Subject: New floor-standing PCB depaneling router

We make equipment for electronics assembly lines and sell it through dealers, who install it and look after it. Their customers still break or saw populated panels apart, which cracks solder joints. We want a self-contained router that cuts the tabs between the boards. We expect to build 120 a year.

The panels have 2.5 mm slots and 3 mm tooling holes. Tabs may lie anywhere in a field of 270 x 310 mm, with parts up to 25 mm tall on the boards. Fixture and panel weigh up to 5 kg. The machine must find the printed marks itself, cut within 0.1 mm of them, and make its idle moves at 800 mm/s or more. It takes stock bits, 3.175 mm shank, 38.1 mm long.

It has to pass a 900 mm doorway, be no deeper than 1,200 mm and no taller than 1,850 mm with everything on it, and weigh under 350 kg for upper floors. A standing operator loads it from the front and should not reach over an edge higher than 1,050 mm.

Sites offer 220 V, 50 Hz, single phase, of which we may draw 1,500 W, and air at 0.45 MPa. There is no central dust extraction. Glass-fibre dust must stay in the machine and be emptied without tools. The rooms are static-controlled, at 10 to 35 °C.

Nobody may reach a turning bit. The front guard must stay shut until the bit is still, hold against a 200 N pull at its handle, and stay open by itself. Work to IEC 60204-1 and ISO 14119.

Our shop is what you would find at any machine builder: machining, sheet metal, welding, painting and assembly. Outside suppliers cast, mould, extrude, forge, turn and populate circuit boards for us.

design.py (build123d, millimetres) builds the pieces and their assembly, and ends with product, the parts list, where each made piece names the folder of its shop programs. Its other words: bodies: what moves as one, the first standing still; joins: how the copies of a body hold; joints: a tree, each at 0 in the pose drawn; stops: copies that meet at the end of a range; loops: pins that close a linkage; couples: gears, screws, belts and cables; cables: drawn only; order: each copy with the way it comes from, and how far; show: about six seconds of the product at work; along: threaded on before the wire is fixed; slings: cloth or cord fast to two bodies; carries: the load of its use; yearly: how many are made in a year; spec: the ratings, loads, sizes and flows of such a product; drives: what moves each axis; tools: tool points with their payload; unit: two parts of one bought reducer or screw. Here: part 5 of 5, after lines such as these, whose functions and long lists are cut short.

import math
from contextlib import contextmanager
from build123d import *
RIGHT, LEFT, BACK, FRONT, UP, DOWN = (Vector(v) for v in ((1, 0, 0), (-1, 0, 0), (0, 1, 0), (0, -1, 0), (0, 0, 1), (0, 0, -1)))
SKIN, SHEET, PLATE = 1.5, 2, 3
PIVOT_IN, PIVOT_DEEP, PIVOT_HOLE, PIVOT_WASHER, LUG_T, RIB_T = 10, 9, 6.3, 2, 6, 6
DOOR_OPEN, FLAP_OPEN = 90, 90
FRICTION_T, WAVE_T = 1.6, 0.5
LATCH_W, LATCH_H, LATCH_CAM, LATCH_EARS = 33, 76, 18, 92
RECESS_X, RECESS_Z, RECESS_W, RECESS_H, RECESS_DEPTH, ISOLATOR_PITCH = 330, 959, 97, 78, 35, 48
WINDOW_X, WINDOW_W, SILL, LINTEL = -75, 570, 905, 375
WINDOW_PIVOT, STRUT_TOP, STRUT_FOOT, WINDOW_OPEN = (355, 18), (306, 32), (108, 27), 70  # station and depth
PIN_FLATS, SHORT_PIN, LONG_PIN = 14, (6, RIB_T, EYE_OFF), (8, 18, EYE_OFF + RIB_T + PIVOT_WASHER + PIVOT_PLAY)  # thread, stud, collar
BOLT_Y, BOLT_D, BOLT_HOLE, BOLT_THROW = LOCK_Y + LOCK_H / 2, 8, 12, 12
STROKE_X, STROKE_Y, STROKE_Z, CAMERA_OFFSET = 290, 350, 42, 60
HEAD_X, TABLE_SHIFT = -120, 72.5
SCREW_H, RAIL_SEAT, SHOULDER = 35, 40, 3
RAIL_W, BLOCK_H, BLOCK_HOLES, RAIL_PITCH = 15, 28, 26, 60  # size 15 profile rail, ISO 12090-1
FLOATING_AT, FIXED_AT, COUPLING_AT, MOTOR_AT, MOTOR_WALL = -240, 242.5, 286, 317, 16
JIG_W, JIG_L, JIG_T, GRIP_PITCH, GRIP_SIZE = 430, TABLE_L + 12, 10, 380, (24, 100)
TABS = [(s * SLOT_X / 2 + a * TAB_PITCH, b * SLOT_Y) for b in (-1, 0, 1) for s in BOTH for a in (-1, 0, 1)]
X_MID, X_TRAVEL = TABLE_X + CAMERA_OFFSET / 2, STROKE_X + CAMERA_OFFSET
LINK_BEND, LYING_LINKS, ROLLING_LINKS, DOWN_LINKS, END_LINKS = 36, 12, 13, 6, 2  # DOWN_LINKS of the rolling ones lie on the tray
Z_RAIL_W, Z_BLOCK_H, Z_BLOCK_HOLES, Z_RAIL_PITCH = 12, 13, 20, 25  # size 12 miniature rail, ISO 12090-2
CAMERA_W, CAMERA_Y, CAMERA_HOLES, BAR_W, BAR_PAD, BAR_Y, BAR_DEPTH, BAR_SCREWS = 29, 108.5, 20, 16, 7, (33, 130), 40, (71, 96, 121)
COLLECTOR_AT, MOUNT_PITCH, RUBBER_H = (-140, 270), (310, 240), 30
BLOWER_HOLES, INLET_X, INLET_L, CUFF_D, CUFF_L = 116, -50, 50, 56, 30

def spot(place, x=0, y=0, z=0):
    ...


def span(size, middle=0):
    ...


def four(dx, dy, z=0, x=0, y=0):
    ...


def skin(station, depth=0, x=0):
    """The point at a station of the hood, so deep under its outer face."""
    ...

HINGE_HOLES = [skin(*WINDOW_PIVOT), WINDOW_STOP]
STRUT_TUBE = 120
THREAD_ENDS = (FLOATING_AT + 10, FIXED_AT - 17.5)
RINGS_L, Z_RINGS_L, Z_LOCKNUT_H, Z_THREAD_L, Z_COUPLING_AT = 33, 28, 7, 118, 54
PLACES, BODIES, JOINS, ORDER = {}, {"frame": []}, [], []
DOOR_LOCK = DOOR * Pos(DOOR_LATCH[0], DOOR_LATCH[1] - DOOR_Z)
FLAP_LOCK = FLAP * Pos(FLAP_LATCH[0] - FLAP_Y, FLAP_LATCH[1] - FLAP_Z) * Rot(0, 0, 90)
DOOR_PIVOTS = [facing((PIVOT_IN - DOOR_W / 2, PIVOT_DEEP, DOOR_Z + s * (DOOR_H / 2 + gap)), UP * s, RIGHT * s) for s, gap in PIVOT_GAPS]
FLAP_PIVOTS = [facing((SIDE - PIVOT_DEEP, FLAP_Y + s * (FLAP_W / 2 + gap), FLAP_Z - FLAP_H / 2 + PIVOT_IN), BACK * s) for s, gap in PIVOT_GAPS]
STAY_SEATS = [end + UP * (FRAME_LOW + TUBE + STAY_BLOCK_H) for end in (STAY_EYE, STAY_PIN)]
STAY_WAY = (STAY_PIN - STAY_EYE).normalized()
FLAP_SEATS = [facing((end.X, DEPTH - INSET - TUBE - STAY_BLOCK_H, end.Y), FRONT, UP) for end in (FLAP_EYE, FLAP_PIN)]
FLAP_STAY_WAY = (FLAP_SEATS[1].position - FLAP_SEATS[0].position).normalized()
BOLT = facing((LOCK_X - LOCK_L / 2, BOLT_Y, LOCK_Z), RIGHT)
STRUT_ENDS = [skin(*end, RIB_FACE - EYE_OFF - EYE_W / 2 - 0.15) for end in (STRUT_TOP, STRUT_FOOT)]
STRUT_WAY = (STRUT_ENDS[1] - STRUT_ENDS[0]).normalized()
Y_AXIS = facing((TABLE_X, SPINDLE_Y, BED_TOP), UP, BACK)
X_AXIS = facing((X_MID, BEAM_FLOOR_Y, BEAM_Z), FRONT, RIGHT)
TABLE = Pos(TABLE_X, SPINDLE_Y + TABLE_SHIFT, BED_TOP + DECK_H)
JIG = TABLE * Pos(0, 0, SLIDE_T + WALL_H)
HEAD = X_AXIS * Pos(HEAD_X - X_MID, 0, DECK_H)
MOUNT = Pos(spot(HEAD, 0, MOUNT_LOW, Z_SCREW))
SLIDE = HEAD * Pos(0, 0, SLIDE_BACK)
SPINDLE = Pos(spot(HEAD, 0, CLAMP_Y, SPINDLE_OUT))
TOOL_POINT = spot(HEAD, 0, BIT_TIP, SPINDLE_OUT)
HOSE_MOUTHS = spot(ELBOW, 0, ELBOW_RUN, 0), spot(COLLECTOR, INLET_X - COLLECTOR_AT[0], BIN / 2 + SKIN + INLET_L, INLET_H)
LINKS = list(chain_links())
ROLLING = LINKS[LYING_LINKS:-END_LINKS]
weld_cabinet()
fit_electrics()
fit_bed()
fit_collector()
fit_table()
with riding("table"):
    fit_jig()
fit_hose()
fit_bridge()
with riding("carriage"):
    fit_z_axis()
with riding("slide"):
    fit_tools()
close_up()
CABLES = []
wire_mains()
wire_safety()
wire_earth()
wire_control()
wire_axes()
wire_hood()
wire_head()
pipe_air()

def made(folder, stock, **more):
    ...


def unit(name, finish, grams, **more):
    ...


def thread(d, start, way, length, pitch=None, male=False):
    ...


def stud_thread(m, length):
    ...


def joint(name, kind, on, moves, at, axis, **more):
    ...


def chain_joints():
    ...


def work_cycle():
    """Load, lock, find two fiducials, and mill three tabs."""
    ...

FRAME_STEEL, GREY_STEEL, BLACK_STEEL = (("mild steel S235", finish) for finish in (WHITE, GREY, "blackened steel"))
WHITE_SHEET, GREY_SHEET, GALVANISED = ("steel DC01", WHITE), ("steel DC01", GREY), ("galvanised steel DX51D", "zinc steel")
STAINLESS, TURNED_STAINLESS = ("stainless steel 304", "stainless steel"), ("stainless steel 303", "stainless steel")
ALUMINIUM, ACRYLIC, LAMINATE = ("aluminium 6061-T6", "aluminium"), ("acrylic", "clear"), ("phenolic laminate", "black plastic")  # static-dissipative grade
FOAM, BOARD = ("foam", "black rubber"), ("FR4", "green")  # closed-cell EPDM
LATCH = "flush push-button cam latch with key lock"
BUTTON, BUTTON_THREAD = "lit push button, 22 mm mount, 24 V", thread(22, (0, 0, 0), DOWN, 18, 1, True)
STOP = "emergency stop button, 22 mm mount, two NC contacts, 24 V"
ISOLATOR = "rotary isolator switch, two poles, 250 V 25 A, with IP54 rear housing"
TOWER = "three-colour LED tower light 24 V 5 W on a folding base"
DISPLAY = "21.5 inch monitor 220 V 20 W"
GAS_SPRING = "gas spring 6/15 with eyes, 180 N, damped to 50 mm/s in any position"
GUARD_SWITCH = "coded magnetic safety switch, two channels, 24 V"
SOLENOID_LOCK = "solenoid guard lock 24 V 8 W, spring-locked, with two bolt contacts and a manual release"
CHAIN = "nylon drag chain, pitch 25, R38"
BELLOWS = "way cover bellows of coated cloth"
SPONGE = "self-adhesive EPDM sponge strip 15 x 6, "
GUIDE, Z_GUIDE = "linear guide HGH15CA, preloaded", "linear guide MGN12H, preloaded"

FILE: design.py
BALL_SCREW, Z_BALL_SCREW, LEAD, Z_LEAD = "ball screw SFS1620 C5, ends machined", "ball screw SFS1210 C5, end machined", 20, 10
FIXED_SUPPORT = "bearing unit BK12 with angular-contact pair"
FLOATING_SUPPORT = "bearing unit BF12 with ball bearing"
FLANGE_UNIT = "bearing unit FK10 with angular-contact pair"
SERVO = "AC servo motor 220 V 400 W, 1.27 N m, 3000 rpm, 17-bit encoder"
Z_SERVO = "AC servo motor 220 V 200 W, 0.64 N m, 5000 rpm peak, 0.6 N m for short times at 4800 rpm, 17-bit encoder, 24 V brake"
SPINDLE_UNIT = "air-cooled spindle motor 150 W, 60000 rpm, with clamp collet"
X_RANGE = [x - HEAD_X for x in span(X_TRAVEL, X_MID)]
CUT_DEPTH, HOP, CUT_RUN = -40, -23, 4

product = {
    "name": "PCB depaneling router",
    "yearly": 120,
    "pieces": {
        "Leg": made("leg", FRAME_STEEL),
        "Cross tube": made("cross_tube", FRAME_STEEL),
        "Floor tube": made("floor_tube", FRAME_STEEL),
        "Lower side tube": made("lower_side_tube", FRAME_STEEL),
        "Upper side tube": made("upper_side_tube", FRAME_STEEL),
        "Bearer": made("bearer", FRAME_STEEL),
        "Bed pad": made("bed_pad", FRAME_STEEL),
        "Foot pad": made("foot_pad", FRAME_STEEL),
        "Pivot lug": made("pivot_lug", FRAME_STEEL),
        "Flap post": made("flap_post", FRAME_STEEL),
        "Stiffener": made("stiffener", FRAME_STEEL),
        "Stay lug": made("stay_lug", FRAME_STEEL),
        "Stay block": made("stay_block", FRAME_STEEL),
        "Keeper": made("keeper", FRAME_STEEL),
        "Hinge plate": made("hinge_plate", FRAME_STEEL, threads=[thread(5, at, RIGHT, LUG_T) for at in HINGE_HOLES]),
        "Floor": made("floor", WHITE_SHEET),
        "Deck": made("deck", WHITE_SHEET),
        "Front skin": made("front_skin", WHITE_SHEET),
        "Right skin": made("right_skin", WHITE_SHEET),
        "Left skin": made("left_skin", WHITE_SHEET),
        "Partition": made("partition", WHITE_SHEET),
        "Shelf": made("shelf", WHITE_SHEET),
        "Door": made("door", WHITE_SHEET),
        "Flap": made("flap", WHITE_SHEET),
        "Side panel": made("side_panel", WHITE_SHEET),
        "Panel tongue": made("panel_tongue", WHITE_SHEET),
        "Rear panel": made("rear_panel", WHITE_SHEET),
        "Hood shell": made("hood_shell", WHITE_SHEET),
        "Right cheek": made("right_cheek", WHITE_SHEET),
        "Left cheek": made("left_cheek", WHITE_SHEET),
        "Hood back": made("hood_back", WHITE_SHEET),
        "Button pod": made("button_pod", WHITE_SHEET),
        "Button cover": made("button_cover", WHITE_SHEET),
        "Isolator box": made("isolator_box", WHITE_SHEET),
        "Sill": made("sill", WHITE_SHEET),
        "Chain tray": made("chain_tray", WHITE_SHEET),
        "Chain arm": made("chain_arm", FRAME_STEEL),
        "Button plate": made("button_plate", STAINLESS),
        "Window rail": made("window_rail", STAINLESS),
        "Window stile": made("window_stile", STAINLESS),
        "Window head": made("window_head", STAINLESS),
        "Window bar": made("window_bar", STAINLESS),
        "Window rib": made("window_rib", STAINLESS, threads=[thread(SHORT_PIN[0], skin(*STRUT_FOOT), RIGHT, RIB_T)]),
        "Handle": made("handle", STAINLESS),
        "Short strut pin": made("short_strut_pin", TURNED_STAINLESS, threads=[stud_thread(*SHORT_PIN[:2])]),
        "Long strut pin": made("long_strut_pin", TURNED_STAINLESS, threads=[stud_thread(*LONG_PIN[:2])]),
        "Jig pin": made("jig_pin", TURNED_STAINLESS),
        "Flat pane": made("flat_pane", ACRYLIC),
        "Curved pane": made("curved_pane", ACRYLIC),
        "Bed": made("bed", BLACK_STEEL),
        "Riser": made("riser", ALUMINIUM),
        "Motor bracket": made("motor_bracket", ALUMINIUM),
        "Support spacer": made("support_spacer", ALUMINIUM),
        "Nut housing": made("nut_housing", ALUMINIUM),
        "Table": made("table", ALUMINIUM),
        "Long wall": made("long_wall", ALUMINIUM),
        "Short wall": made("short_wall", ALUMINIUM),
        "Post": made("post", ALUMINIUM),
        "Beam": made("beam", ALUMINIUM),
        "Carriage": made("carriage", ALUMINIUM),
        "Z motor mount": made("z_motor_mount", ALUMINIUM),
        "Z nut housing": made("z_nut_housing", ALUMINIUM),
        "Z slide": made("z_slide", ALUMINIUM),
        "Spindle clamp": made("spindle_clamp", ALUMINIUM),
        "Camera bar": made("camera_bar", ALUMINIUM),
        "Jig": made("jig", LAMINATE),
        "Port flange": made("port_flange", GREY_STEEL),
        "Drop tube": made("drop_tube", GREY_STEEL),
        "Outlet tube": made("outlet_tube", GREY_STEEL),
        "Inlet tube": made("inlet_tube", GREY_STEEL),
        "Collector base": made("collector_base", GREY_STEEL),
        "Housing front": made("housing_front", GREY_STEEL),
        "Dust box front": made("dust_box_front", GREY_STEEL),
        "Drum ring": made("drum_ring", GREY_STEEL),
        "Drum lid": made("drum_lid", GREY_STEEL),
        "Dust housing": made("dust_housing", GREY_SHEET),
        "Housing back": made("housing_back", GREY_SHEET),
        "Dust box": made("dust_box", GREY_SHEET),
        "Drum": made("drum", GREY_SHEET),
        "Dust box seal": made("dust_box_seal", FOAM),
        "Lid seal": made("lid_seal", FOAM),
        "Flag": made("flag", GALVANISED),
        "Electrical plate": made("electrical_plate", GALVANISED),
        "Door stay": made("door_stay", GALVANISED),
        "Interface board": made("interface_board", BOARD),
        "Flap stay": made("flap_stay", GALVANISED),
        "Switch pad": made("switch_pad", FRAME_STEEL),
        "Lock pad": made("lock_pad", FRAME_STEEL),
        "Bellows bracket": made("bellows_bracket", WHITE_SHEET),
        "Z stop plate": made("z_stop_plate", BLACK_STEEL),
        "Pivot plate": made("pivot_plate", FRAME_STEEL, threads=[thread(5, HINGE_HOLES[0], RIGHT, LUG_T)]),
        "Lock tongue": made("lock_tongue", STAINLESS),
        "Lock nut M4": {"bought": "ISO10511 M4"},
        "Lock nut M6": {"bought": "ISO7040 M6"},
        "Lock nut M8": {"bought": "ISO7040 M8"},
        "Washer M4": {"bought": "ISO7089 M4"},
        "Large washer M4": unit("body washer 4.3 x 16 x 1.5", "zinc steel", 2.2),
        "Washer M6": unit("heavy washer DIN 7349, 6.4 x 17 x 3", "zinc steel", 4.6),
        "Washer M10": {"bought": "ISO7089 M10"},
        "Nylon washer": {"bought": "NYLON M4"},
        "Friction washer": {"bought": "NYLON M6"},
        "Wave washer": {"bought": "DIN137 M6"},
        "Rivet nut M6": unit("blind rivet nut with small countersunk head, M6 thread", "zinc steel", 3, threads=[thread(6, (0, 0, -5), DOWN, 7)]),
        "Bed shim": unit("laminated shim, peeled to level the bed", "stainless steel", 6),
        "Nut M16": {"bought": "ISO4032 M16"},
        "Clinch nut M4": {"bought": "CLINCH M4"},
        "Stud M4x12": {"bought": "STUD M4x12"},
        "Stud M4x15": {"bought": "STUD M4x15"},
        "Stud M4x25": {"bought": "STUD M4x25"},
        "Stud M4x30": {"bought": "STUD M4x30"},
        "Standoff M3x10": {"bought": "STANDOFF M3x10"},
        "Dowel 8x24": {"bought": "ISO2338 8x24"},
        "Dowel 8x18": {"bought": "ISO2338 8x18"},
        "Dowel 6x26": {"bought": "ISO2338 6x26"},
        "Dowel 6x16": {"bought": "ISO2338 6x16"},
        "E clip": {"bought": "DIN6799 5"},
        "Window pad": {"bought": "FOOT 10x3"},
        "Window buffer": unit("urethane buffer sleeve 20 x 6 x 12, 90 Shore A", "light grey rubber", 4, material="TPU"),
        "Pivot screw": unit("shoulder screw, 6 mm shoulder 6 long, M5, with locking patch", "steel", 5, threads=[thread(5, (0, 0, 0), DOWN, 6, male=True)]),
        "Window pivot screw": unit("shoulder screw, 6 mm shoulder 12 long, M5, with locking patch", "steel", 5, threads=[thread(5, (0, 0, 0), DOWN, 6, male=True)]),
        "Pivot washer": unit("nylon thrust washer from a graded set, 0.5 to 4 thick", "white plastic", 0.2, material="PA6"),
        "Thumb screw": unit("knurled thumb screw DIN 653 M5x20", "steel", 13, threads=[thread(5, (0, 0, 0), DOWN, 20, male=True)]),
        "Short thumb screw": unit("knurled thumb screw DIN 653 M5x10", "steel", 11, threads=[thread(5, (0, 0, 0), DOWN, 10, male=True)]),
        "Jig rest": unit("brass hexagon spacer 16 long with M4 stud", "brass", 6, threads=[thread(4, (0, 0, 0), DOWN, 6, male=True)]),
        "Earth bar": unit("brass earth bar, ten ways", "brass", 130),
        "Magnet spacer": unit("nylon spacer sleeve", "white plastic", 0.6, material="PA6"),
        "Spacer": unit("steel spacer sleeve", "zinc steel", 10),
        "Earth lug": unit("ring terminal for the protective earth", "brass", 0.5),
        "Toothed washer": unit("toothed lock washer DIN 6797", "zinc steel", 0.2),
        "Circlip": unit("circlip DIN 471 for a 10 mm shaft", "blackened steel", 0.4, material="spring steel"),
        "Grommet 16": unit("rubber grommet for a 16 mm hole", "black rubber", 1, material="rubber"),
        "Grommet 40": unit("rubber grommet for a 40 mm hole", "black rubber", 4, material="rubber"),
        "Grommet 50": unit("rubber membrane grommet for a 50 mm hole, sixteen entries", "black rubber", 12, material="rubber"),
        "Bed seal": unit(SPONGE + "laid round the bed", "black rubber", 40, material="foam"),
        "Partition seal": unit(SPONGE + "cut for the partition", "black rubber", 11, material="foam"),
        "Rear seal": unit(SPONGE + "cut for the rear panel", "black rubber", 9, material="foam"),
        "Mains gland": unit("cable gland with strain relief, M20 thread", "black plastic", 12, threads=[thread(20, (0, 0, 0), DOWN, 10, 1.5, True)]),
        "Gland nut": unit("gland locknut, M20 thread", "black plastic", 2, threads=[thread(20, (0, 0, 0), UP, 5, 1.5)]),
        "Levelling foot": unit("levelling foot M16 with rubber sole, 5 kN", "zinc steel", 330, threads=[thread(16, (0, 0, 28), UP, 87, male=True)]),
        "Latch": unit(LATCH, "#26382e paint", 110),
        "Latch button": unit(LATCH, "#d8302c plastic", 3),
        "Latch cam": unit(LATCH, "#26382e paint", 45),
        "Fan": unit("axial fan 120 x 120 x 25, 24 V 4 W", "black plastic", 160),
        "Fan filter": unit("dust filter with washable mesh in a 120 mm frame", "black plastic", 25),
        "Fan guard": unit("wire finger guard for a 120 mm frame", "chrome", 45),
        "Amber button": unit("amber " + BUTTON, "stainless steel", 30, threads=[BUTTON_THREAD]),
        "Amber button lens": unit("amber " + BUTTON, "#ff9a1e plastic", 1),
        "Green button": unit("green " + BUTTON, "stainless steel", 30, threads=[BUTTON_THREAD]),
        "Green button lens": unit("green " + BUTTON, "#58d08c plastic", 1),
        "Red button": unit("red " + BUTTON, "stainless steel", 30, threads=[BUTTON_THREAD]),
        "Red button lens": unit("red " + BUTTON, "#f07a4a plastic", 1),
        "Blue button": unit("blue " + BUTTON, "stainless steel", 30, threads=[BUTTON_THREAD]),
        "Blue button lens": unit("blue " + BUTTON, "#4f9cf0 plastic", 1),
        "Stop switch": unit(STOP, "chrome", 50, threads=[BUTTON_THREAD]),
        "Stop mushroom": unit(STOP, "#b8142e plastic", 12),
        "Ring nut": unit("ring nut, M22 fine thread", "chrome", 6, threads=[thread(22, (0, 0, 0), UP, 4, 1)]),
        "Isolator": unit(ISOLATOR, "dark grey plastic", 150, threads=[thread(4, p, DOWN, 10) for p in four(ISOLATOR_PITCH, ISOLATOR_PITCH)]),
        "Isolator plate": unit(ISOLATOR, "#f0a814 plastic", 15),
        "Isolator knob": unit(ISOLATOR, "#dc2a28 plastic", 30),
        "Tower stem": unit(TOWER, "white plastic", 220),
        "Green tier": unit(TOWER, "#56b432 plastic", 60),
        "Amber tier": unit(TOWER, "#ffb020 plastic", 60),
        "Red tier": unit(TOWER, "#dc2428 plastic", 60),
        "Tower cap": unit(TOWER, "white plastic", 15),
        "Monitor": unit(DISPLAY, "black plastic", 2100),
        "Screen": unit(DISPLAY, "#f0e4f0 plastic", 500),
        "Keyboard base": unit("compact USB keyboard", "#4cb4dc plastic", 150),
        "Keyboard": unit("compact USB keyboard", "black plastic", 280),
        "Mouse base": unit("cordless mouse", "#4cc0dc plastic", 40),
        "Mouse": unit("cordless mouse", "black plastic", 45),
        "Gas spring tube": unit(GAS_SPRING, "black paint", 75),
        "Gas spring rod": unit(GAS_SPRING, "chrome", 35),
        "Window switch": unit(GUARD_SWITCH, "red plastic", 25),
        "Door switch": unit(GUARD_SWITCH, "red plastic", 25),
        "Switch magnet": unit("coded magnet in its case", "red plastic", 20),
        "Guard lock": unit(SOLENOID_LOCK, "dark grey paint", 190),
        "Guard bolt": unit(SOLENOID_LOCK, "stainless steel", 30),
        "Work lamp": unit("LED machine lamp 24 V 8 W", "white plastic", 260),
        "Air set": unit("air preparation set: 40 and 10 micron filters, regulator set to 0.4 MPa, gauge", "light grey paint", 650),
        "Y rail": unit(GUIDE, "steel", 930),
        "X rail": unit(GUIDE, "steel", 750),
        "Guide block": unit(GUIDE, "steel", 180, threads=[thread(4, p, DOWN, 6) for p in four(BLOCK_HOLES, BLOCK_HOLES, BLOCK_H)]),
        "Z rail": unit(Z_GUIDE, "steel", 98),
        "Z block": unit(Z_GUIDE, "steel", 54, threads=[thread(3, p, DOWN, 4) for p in four(Z_BLOCK_HOLES, Z_BLOCK_HOLES, Z_BLOCK_H)]),
        "Ball screw": unit(BALL_SCREW, "steel", 730, threads=[thread(12, (0, 0, THREAD_ENDS[1] + 42), DOWN, 12, 1, True)]),
        "Ball nut": unit(BALL_SCREW, "steel", 240),
        "Z ball screw": unit(Z_BALL_SCREW, "steel", 120, threads=[thread(10, (0, 0, Z_RINGS_L + 8), DOWN, 11, 1, True)]),
        "Z ball nut": unit(Z_BALL_SCREW, "steel", 145),
        "Buffer": unit("urethane stop ring, 16 mm bore", "#d89030 plastic", 3, material="TPU"),
        "Z buffer": unit("urethane stop ring, 12 mm bore", "#d89030 plastic", 2, material="TPU"),
        "Z stop ring": unit("urethane buffer washer 22 x 13 x 6, 90 Shore A", "#d89030 plastic", 2, material="TPU"),
        "Fixed support": unit(FIXED_SUPPORT, "blackened steel", 340),
        "Fixed support rings": unit(FIXED_SUPPORT, "steel", 55),
        "Floating support": unit(FLOATING_SUPPORT, "blackened steel", 290),
        "Floating support ring": unit(FLOATING_SUPPORT, "steel", 10),
        "Flange unit": unit(FLANGE_UNIT, "blackened steel", 170),
        "Flange unit rings": unit(FLANGE_UNIT, "steel", 30),
        "Locknut M12": unit("shaft locknut RN12", "blackened steel", 12, threads=[thread(12, (0, 0, 0), UP, 8, 1)]),
        "Locknut M10": unit("shaft locknut RN10", "blackened steel", 8, threads=[thread(10, (0, 0, 0), UP, 7, 1)]),
        "Coupling": unit("disc coupling with clamp hubs, bores 10 and 14, 6 N m", "aluminium", 65),

        "Z coupling": unit("disc coupling with clamp hubs, bores 8 and 14, 6 N m", "aluminium", 65),
        "Servo motor": unit(SERVO, "#2c2c34 paint", 850),
        "Servo rotor": unit(SERVO, "steel", 290),
        "Z servo motor": unit(Z_SERVO, "#9c9aa0 paint", 880),
        "Z servo rotor": unit(Z_SERVO, "steel", 240),
        "Axis sensor": unit("inductive proximity sensor, block type, 4 mm range, 24 V", "dark grey plastic", 8),
        "Drag chain": unit(CHAIN, "black plastic", 10),
        "Drag chain end": unit(CHAIN, "black plastic", 10),
        "Chain link": unit(CHAIN, "black plastic", 8),
        "Front bellows": unit(BELLOWS, "black rubber", 180, material="cloth"),
        "Rear bellows": unit(BELLOWS, "black rubber", 180, material="cloth"),
        "Spindle motor": unit(SPINDLE_UNIT, "stainless steel", 620),
        "Spindle shaft": unit(SPINDLE_UNIT, "steel", 120),
        "Router bit": unit("carbide router bit, 2 mm cut, 3.175 mm shank, down-cut", "steel", 2.5),
        "Camera": unit("industrial USB camera, C-mount, 5 V 3 W", "black paint", 70,
                       threads=[thread(25.4, (0, 0, -24), UP, 6, 25.4 / 32), *(thread(3, (-CAMERA_W / 2, y, 0), RIGHT, 5) for y in span(CAMERA_HOLES))]),
        "Lens": unit("C-mount lens", "black paint", 90, threads=[thread(25.4, (0, 0, -24), UP, 4, 25.4 / 32, True)]),
        "Ring light": unit("LED ring light 24 V 3 W with clamp screw", "black paint", 70),
        "Ioniser": unit("nozzle ioniser 24 V 2 W", "white plastic", 70),
        "Board panel": unit("panel of four circuit boards, the work", "#1c6b3a plastic", 120, prop=True),
        "Rubber mount": unit("anti-vibration mount with two M6 studs", "black rubber", 25,
                             threads=[thread(6, (0, 0, 0), DOWN, 12, male=True), thread(6, (0, 0, RUBBER_H), UP, 12, male=True)]),
        "Hose cuff": unit("end cuff of the antistatic dust hose", "dark grey rubber", 20, material="rubber"),
        "Hose clip": unit("worm-drive hose clip DIN 3017", "stainless steel", 22),
        "Blower": unit("brushless bypass vacuum blower 220 V 500 W with thermal cut-out and inlet gasket", "zinc steel", 2200),
        "Filter cartridge": unit("antistatic polyester filter cartridge with its own end gasket", "white plastic", 600, threads=[thread(4, p, DOWN, 8) for p in four(BLOWER_HOLES, BLOWER_HOLES)]),
        "Servo drive": unit("AC servo drive 220 V 400 W, 2.8 A, 9 A peak, with 24 V logic input, safe torque off and brake output", "dark grey plastic", 800),
        "Spindle drive": unit("high-frequency spindle drive 220 V 250 W, 1000 Hz, with 24 V logic input, safe torque off and braking resistor", "light grey plastic", 1100),
        "Line filter": unit("mains line filter 250 V 10 A", "zinc steel", 320),
        "Air valves": unit("two solenoid valves 24 V 2 W with pressure switch on a manifold", "aluminium", 260),
        "Top hat rail": unit("top-hat DIN rail IEC 60715", "zinc steel", 155),
        "Wire duct": unit("slotted wire duct", "grey plastic", 220, material="PVC"),
        "Power supply": unit("DIN rail power supply 220 V to 24 V 5 A", "aluminium", 700),
        "Safety relay": unit("two-channel safety relay 24 V with instant and delayed contacts", "yellow plastic", 200),
        "Guard relay": unit("two-channel safety relay 24 V with automatic reset", "yellow plastic", 200),
        "Standstill monitor": unit("sensorless standstill monitoring relay 24 V", "yellow plastic", 180),
        "Contactor": unit("contactor 250 V 18 A, coil 24 V 2.4 W", "light grey plastic", 360),
        "Terminal block": unit("DIN rail terminal block, ten ways with earth, 20 A", "grey plastic", 110),
        "Breaker": unit("two-pole circuit breaker 250 V C10", "white plastic", 230),
        "Inlet terminals": unit("DIN rail terminals, live, neutral and earth, under a touch-proof cover, 20 A", "yellow plastic", 60),
        "Computer": unit("fanless industrial computer with four-axis motion card, 220 V 60 W", "dark grey paint", 3200),
        "Button screw M4x8": {"bought": "ISO7380 M4x8"},
        "Button screw M4x12": {"bought": "ISO7380 M4x12"},
        "Button screw M4x14": {"bought": "ISO7380 M4x14"},
        "Button screw M4x40": {"bought": "ISO7380 M4x40"},
        "Sunk screw M5x16": {"bought": "ISO10642 M5x16"},
        "Cap screw M3x8": {"bought": "ISO4762 M3x8"},
        "Cap screw M3x10": {"bought": "ISO4762 M3x10"},
        "Cap screw M3x12": {"bought": "ISO4762 M3x12"},
        "Cap screw M3x20": {"bought": "ISO4762 M3x20"},
        "Cap screw M4x10": {"bought": "ISO4762 M4x10"},
        "Cap screw M4x12": {"bought": "ISO4762 M4x12"},
        "Cap screw M4x16": {"bought": "ISO4762 M4x16"},
        "Cap screw M4x30": {"bought": "ISO4762 M4x30"},
        "Cap screw M4x40": {"bought": "ISO4762 M4x40"},
        "Cap screw M5x16": {"bought": "ISO4762 M5x16"},
        "Cap screw M5x20": {"bought": "ISO4762 M5x20"},
        "Cap screw M5x30": {"bought": "ISO4762 M5x30"},
        "Cap screw M5x60": {"bought": "ISO4762 M5x60"},
        "Cap screw M6x20": {"bought": "ISO4762 M6x20"},
        "Cap screw M6x25": {"bought": "ISO4762 M6x25"},
        "Cap screw M6x55": {"bought": "ISO4762 M6x55"},
        "Cap screw M8x25": {"bought": "ISO4762 M8x25"},
        "Cap screw M8x30": {"bought": "ISO4762 M8x30"},
        "Cap screw M10x30": {"bought": "ISO4762 M10x30"},
    },
    "bodies": BODIES,
    # Screws and pins of the axes and the window have thread locker, the m6 dowels retaining compound; neither is listed
    # Studs in the stainless rail are the hardened stainless kind; all flush heads are left out
    "joins": JOINS,
    "joints": [
        joint("Y", "slide", "frame", "table", TABLE.position, BACK, range=span(STROKE_Y, -TABLE_SHIFT)),
        joint("X", "slide", "frame", "carriage", HEAD.position, RIGHT, range=X_RANGE),
        joint("Z", "slide", "carriage", "slide", SLIDE.position, UP, range=[-STROKE_Z, 0]),
        joint("spindle", "hinge", "slide", "spindle", SPINDLE.position, DOWN),
        joint("Y screw", "hinge", "frame", "Y screw", spot(Y_AXIS, FIXED_AT, 0, SCREW_H), BACK),
        joint("X screw", "hinge", "frame", "X screw", spot(X_AXIS, FIXED_AT, 0, SCREW_H), RIGHT),
        joint("Z screw", "hinge", "carriage", "Z screw", MOUNT.position, UP),
        joint("window", "hinge", "frame", "window", skin(*WINDOW_PIVOT, WINDOW_X), LEFT, range=[0, WINDOW_OPEN], after={"bolt": BOLT_THROW},
              holds_by=["Gas spring tube-1", "Gas spring rod-1"]),
        joint("bolt", "slide", "frame", "bolt", BOLT.position, RIGHT, range=[0, BOLT_THROW], holds_by=["Guard lock-1", "Guard bolt-1"]),
        joint("strut swing", "hinge", "frame", "strut tube", STRUT_ENDS[0], LEFT),
        joint("strut stroke", "slide", "strut tube", "strut rod", STRUT_ENDS[0] + STRUT_WAY * STRUT_TUBE, STRUT_WAY),
        joint("door", "hinge", "frame", "door", DOOR_PIVOTS[0].position, DOWN, range=[0, DOOR_OPEN], after={"door latch": 90}, holds_by=["Latch cam-1", "Keeper-1"]),
        joint("stay", "hinge", "door", "stay", STAY_SEATS[0] + UP * PLATE, UP),
        joint("door latch", "hinge", "door", "door cam", spot(DOOR_LOCK, 0, LATCH_CAM), FRONT, holds_by=["Latch-1", "Latch cam-1"]),
        joint("flap", "hinge", "frame", "flap", FLAP_PIVOTS[0].position, BACK, range=[0, FLAP_OPEN], after={"flap latch": 90}, holds_by=["Latch cam-2", "Keeper-2"]),
        joint("flap latch", "hinge", "flap", "flap cam", spot(FLAP_LOCK, 0, LATCH_CAM), RIGHT, holds_by=["Latch-2", "Latch cam-2"]),
        joint("flap stay", "hinge", "flap", "flap stay", spot(FLAP_SEATS[0], z=FRICTION_T + SHEET / 2), FRONT),
        *chain_joints(),
    ],
    "loops": [
        {"between": ["strut rod", "window"], "at": list(STRUT_ENDS[1]), "axis": list(RIGHT)},
        {"between": ["stay", "frame"], "type": "slot", "at": list(STAY_SEATS[1] + UP * PLATE), "axis": list(UP), "along": list(STAY_WAY)},
        {"between": ["flap stay", "frame"], "type": "slot", "at": list(spot(FLAP_SEATS[1], z=FRICTION_T + SHEET / 2)), "axis": list(FRONT), "along": list(FLAP_STAY_WAY)},
        {"between": [ROLLING[-1][0], "carriage"], "at": list(LINKS[-END_LINKS][1].position), "axis": list(BACK)},
    ],
    "slings": [[bellows, "frame", "table"] for bellows in ("Front bellows-1", "Rear bellows-1")],
    "stops": [
        {"joint": "window", "at": 0, "between": ["Window bar-1", "Window pad-1"]},
        {"joint": "window", "at": WINDOW_OPEN, "between": ["Window rib-2", "Window buffer-1"]},
        {"joint": "door", "at": DOOR_OPEN, "between": ["Door stay-1", "Pivot screw-4"]},
        {"joint": "flap", "at": FLAP_OPEN, "between": ["Flap stay-1", "Pivot screw-8"]},
    ],
    "couples": [
        {"follows": "Y screw", "drive": "Y", "ratio": -360 / LEAD, "between": ["Ball screw-1", "Ball nut-1"], "unit": True},
        {"follows": "X screw", "drive": "X", "ratio": -360 / LEAD, "between": ["Ball screw-2", "Ball nut-2"], "unit": True},
        {"follows": "Z screw", "drive": "Z", "ratio": -360 / Z_LEAD, "between": ["Z ball screw-1", "Z ball nut-1"], "unit": True},
    ],
    # Slides: thrust at the nut in N. Spindle: N m.
    "drives": [
        {"joint": "Y", "by": ["Servo motor-1", "Servo rotor-1"], "rated": 359, "peak": 1070, "speed": 1000},
        {"joint": "X", "by": ["Servo motor-2", "Servo rotor-2"], "rated": 359, "peak": 1070, "speed": 1000},
        {"joint": "Z", "by": ["Z servo motor-1", "Z servo rotor-1"], "rated": 360, "peak": 1080, "speed": 800, "brake": True},
        {"joint": "spindle", "by": ["Spindle motor-1", "Spindle shaft-1"], "rated": 0.024, "peak": 0.04, "speed": 360000},
    ],
    "tools": [
        {"on": "Router bit-1", "at": list(TOOL_POINT), "payload_kg": 0},
        {"on": "Jig-1", "at": list(spot(JIG, 0, 0, JIG_T)), "payload_kg": 5},
    ],
    "carries": [{"on": ["Jig-1"], "newtons": 50}],
    # Rails: 220 V 50 Hz 6.8 A from the cord's covered inlet terminals, by isolator, 10 A breaker and line filter to the terminal
    # block; 24 V 5 A from the power supply; 5 V 0.9 A from the computer's USB ports; air at 0.4 MPa from the air set.
    # 220 V: computer and power supply directly, the monitor from the computer's outlet; the power stages of the four drives behind
    # contactors 1 and 2 in series; the blower behind these and contactor 3. The drives' logic and encoders run on 24 V and stay on.
    # Y and X motors (2.8 A, 8.4 A peak) and Z motor (1.5 A, 4.5 A peak): servo drives 1, 2 and 3, each by a motor lead and an encoder
    # lead. Z brake: 24 V from the guard relay by drive 3's brake output, in the Z motor lead. Spindle and its thermistor: spindle drive,
    # by the spindle lead. Camera and keyboard: computer, by USB leads. Drives: motion card, by the command leads.
    # Interface board (2 A fuse): inputs for nine axis sensors, four buttons, the pressure switch and both relays; outputs for tower
    # light, button lamps, ring light, ioniser, air valves, contactor 3 and the guard lock. Fan and work lamp: power supply.
    # Guards: window switch, bolt contacts and door switch are in both channels of the guard relay. It works the safe-torque-off inputs
    # of all four drives and closes the Z brake; the contactors stay in, so a new panel needs no reset and no homing.
    # The lock's solenoid is fed through the standstill monitor, which reads the spindle's phases: the window opens only on a still bit.
    # Stop button: both channels of the safety relay. Its instant contact has the motion card brake every drive (the spindle in 0.9 s)
    # and shut the air; after 1.5 s its delayed contacts drop the guard relay and contactors 1 and 2. The blue button resets it.
    # Earth: cord to earth bar; from there a wire each to frame, bed, hood, hood back, door, flap, both panels and the collector.
    # Motors are earthed in their leads, the window by its pivot screws and gas spring.
    # Each lead but the earth wires has several cores; their plugs, and the ties that hold them every 150 mm, are left out
    "cables": CABLES,
    "order": ORDER,
    "show": work_cycle(),
    "spec": {"grams": 270000, "volts": 220, "watts": 1500,
             "flows": [{"of": "air", "in": list(spot(JIG, *TABS[0], JIG_T / 2)), "out": list(HOSE_MOUTHS[0] + FRONT * 5)}]},
}
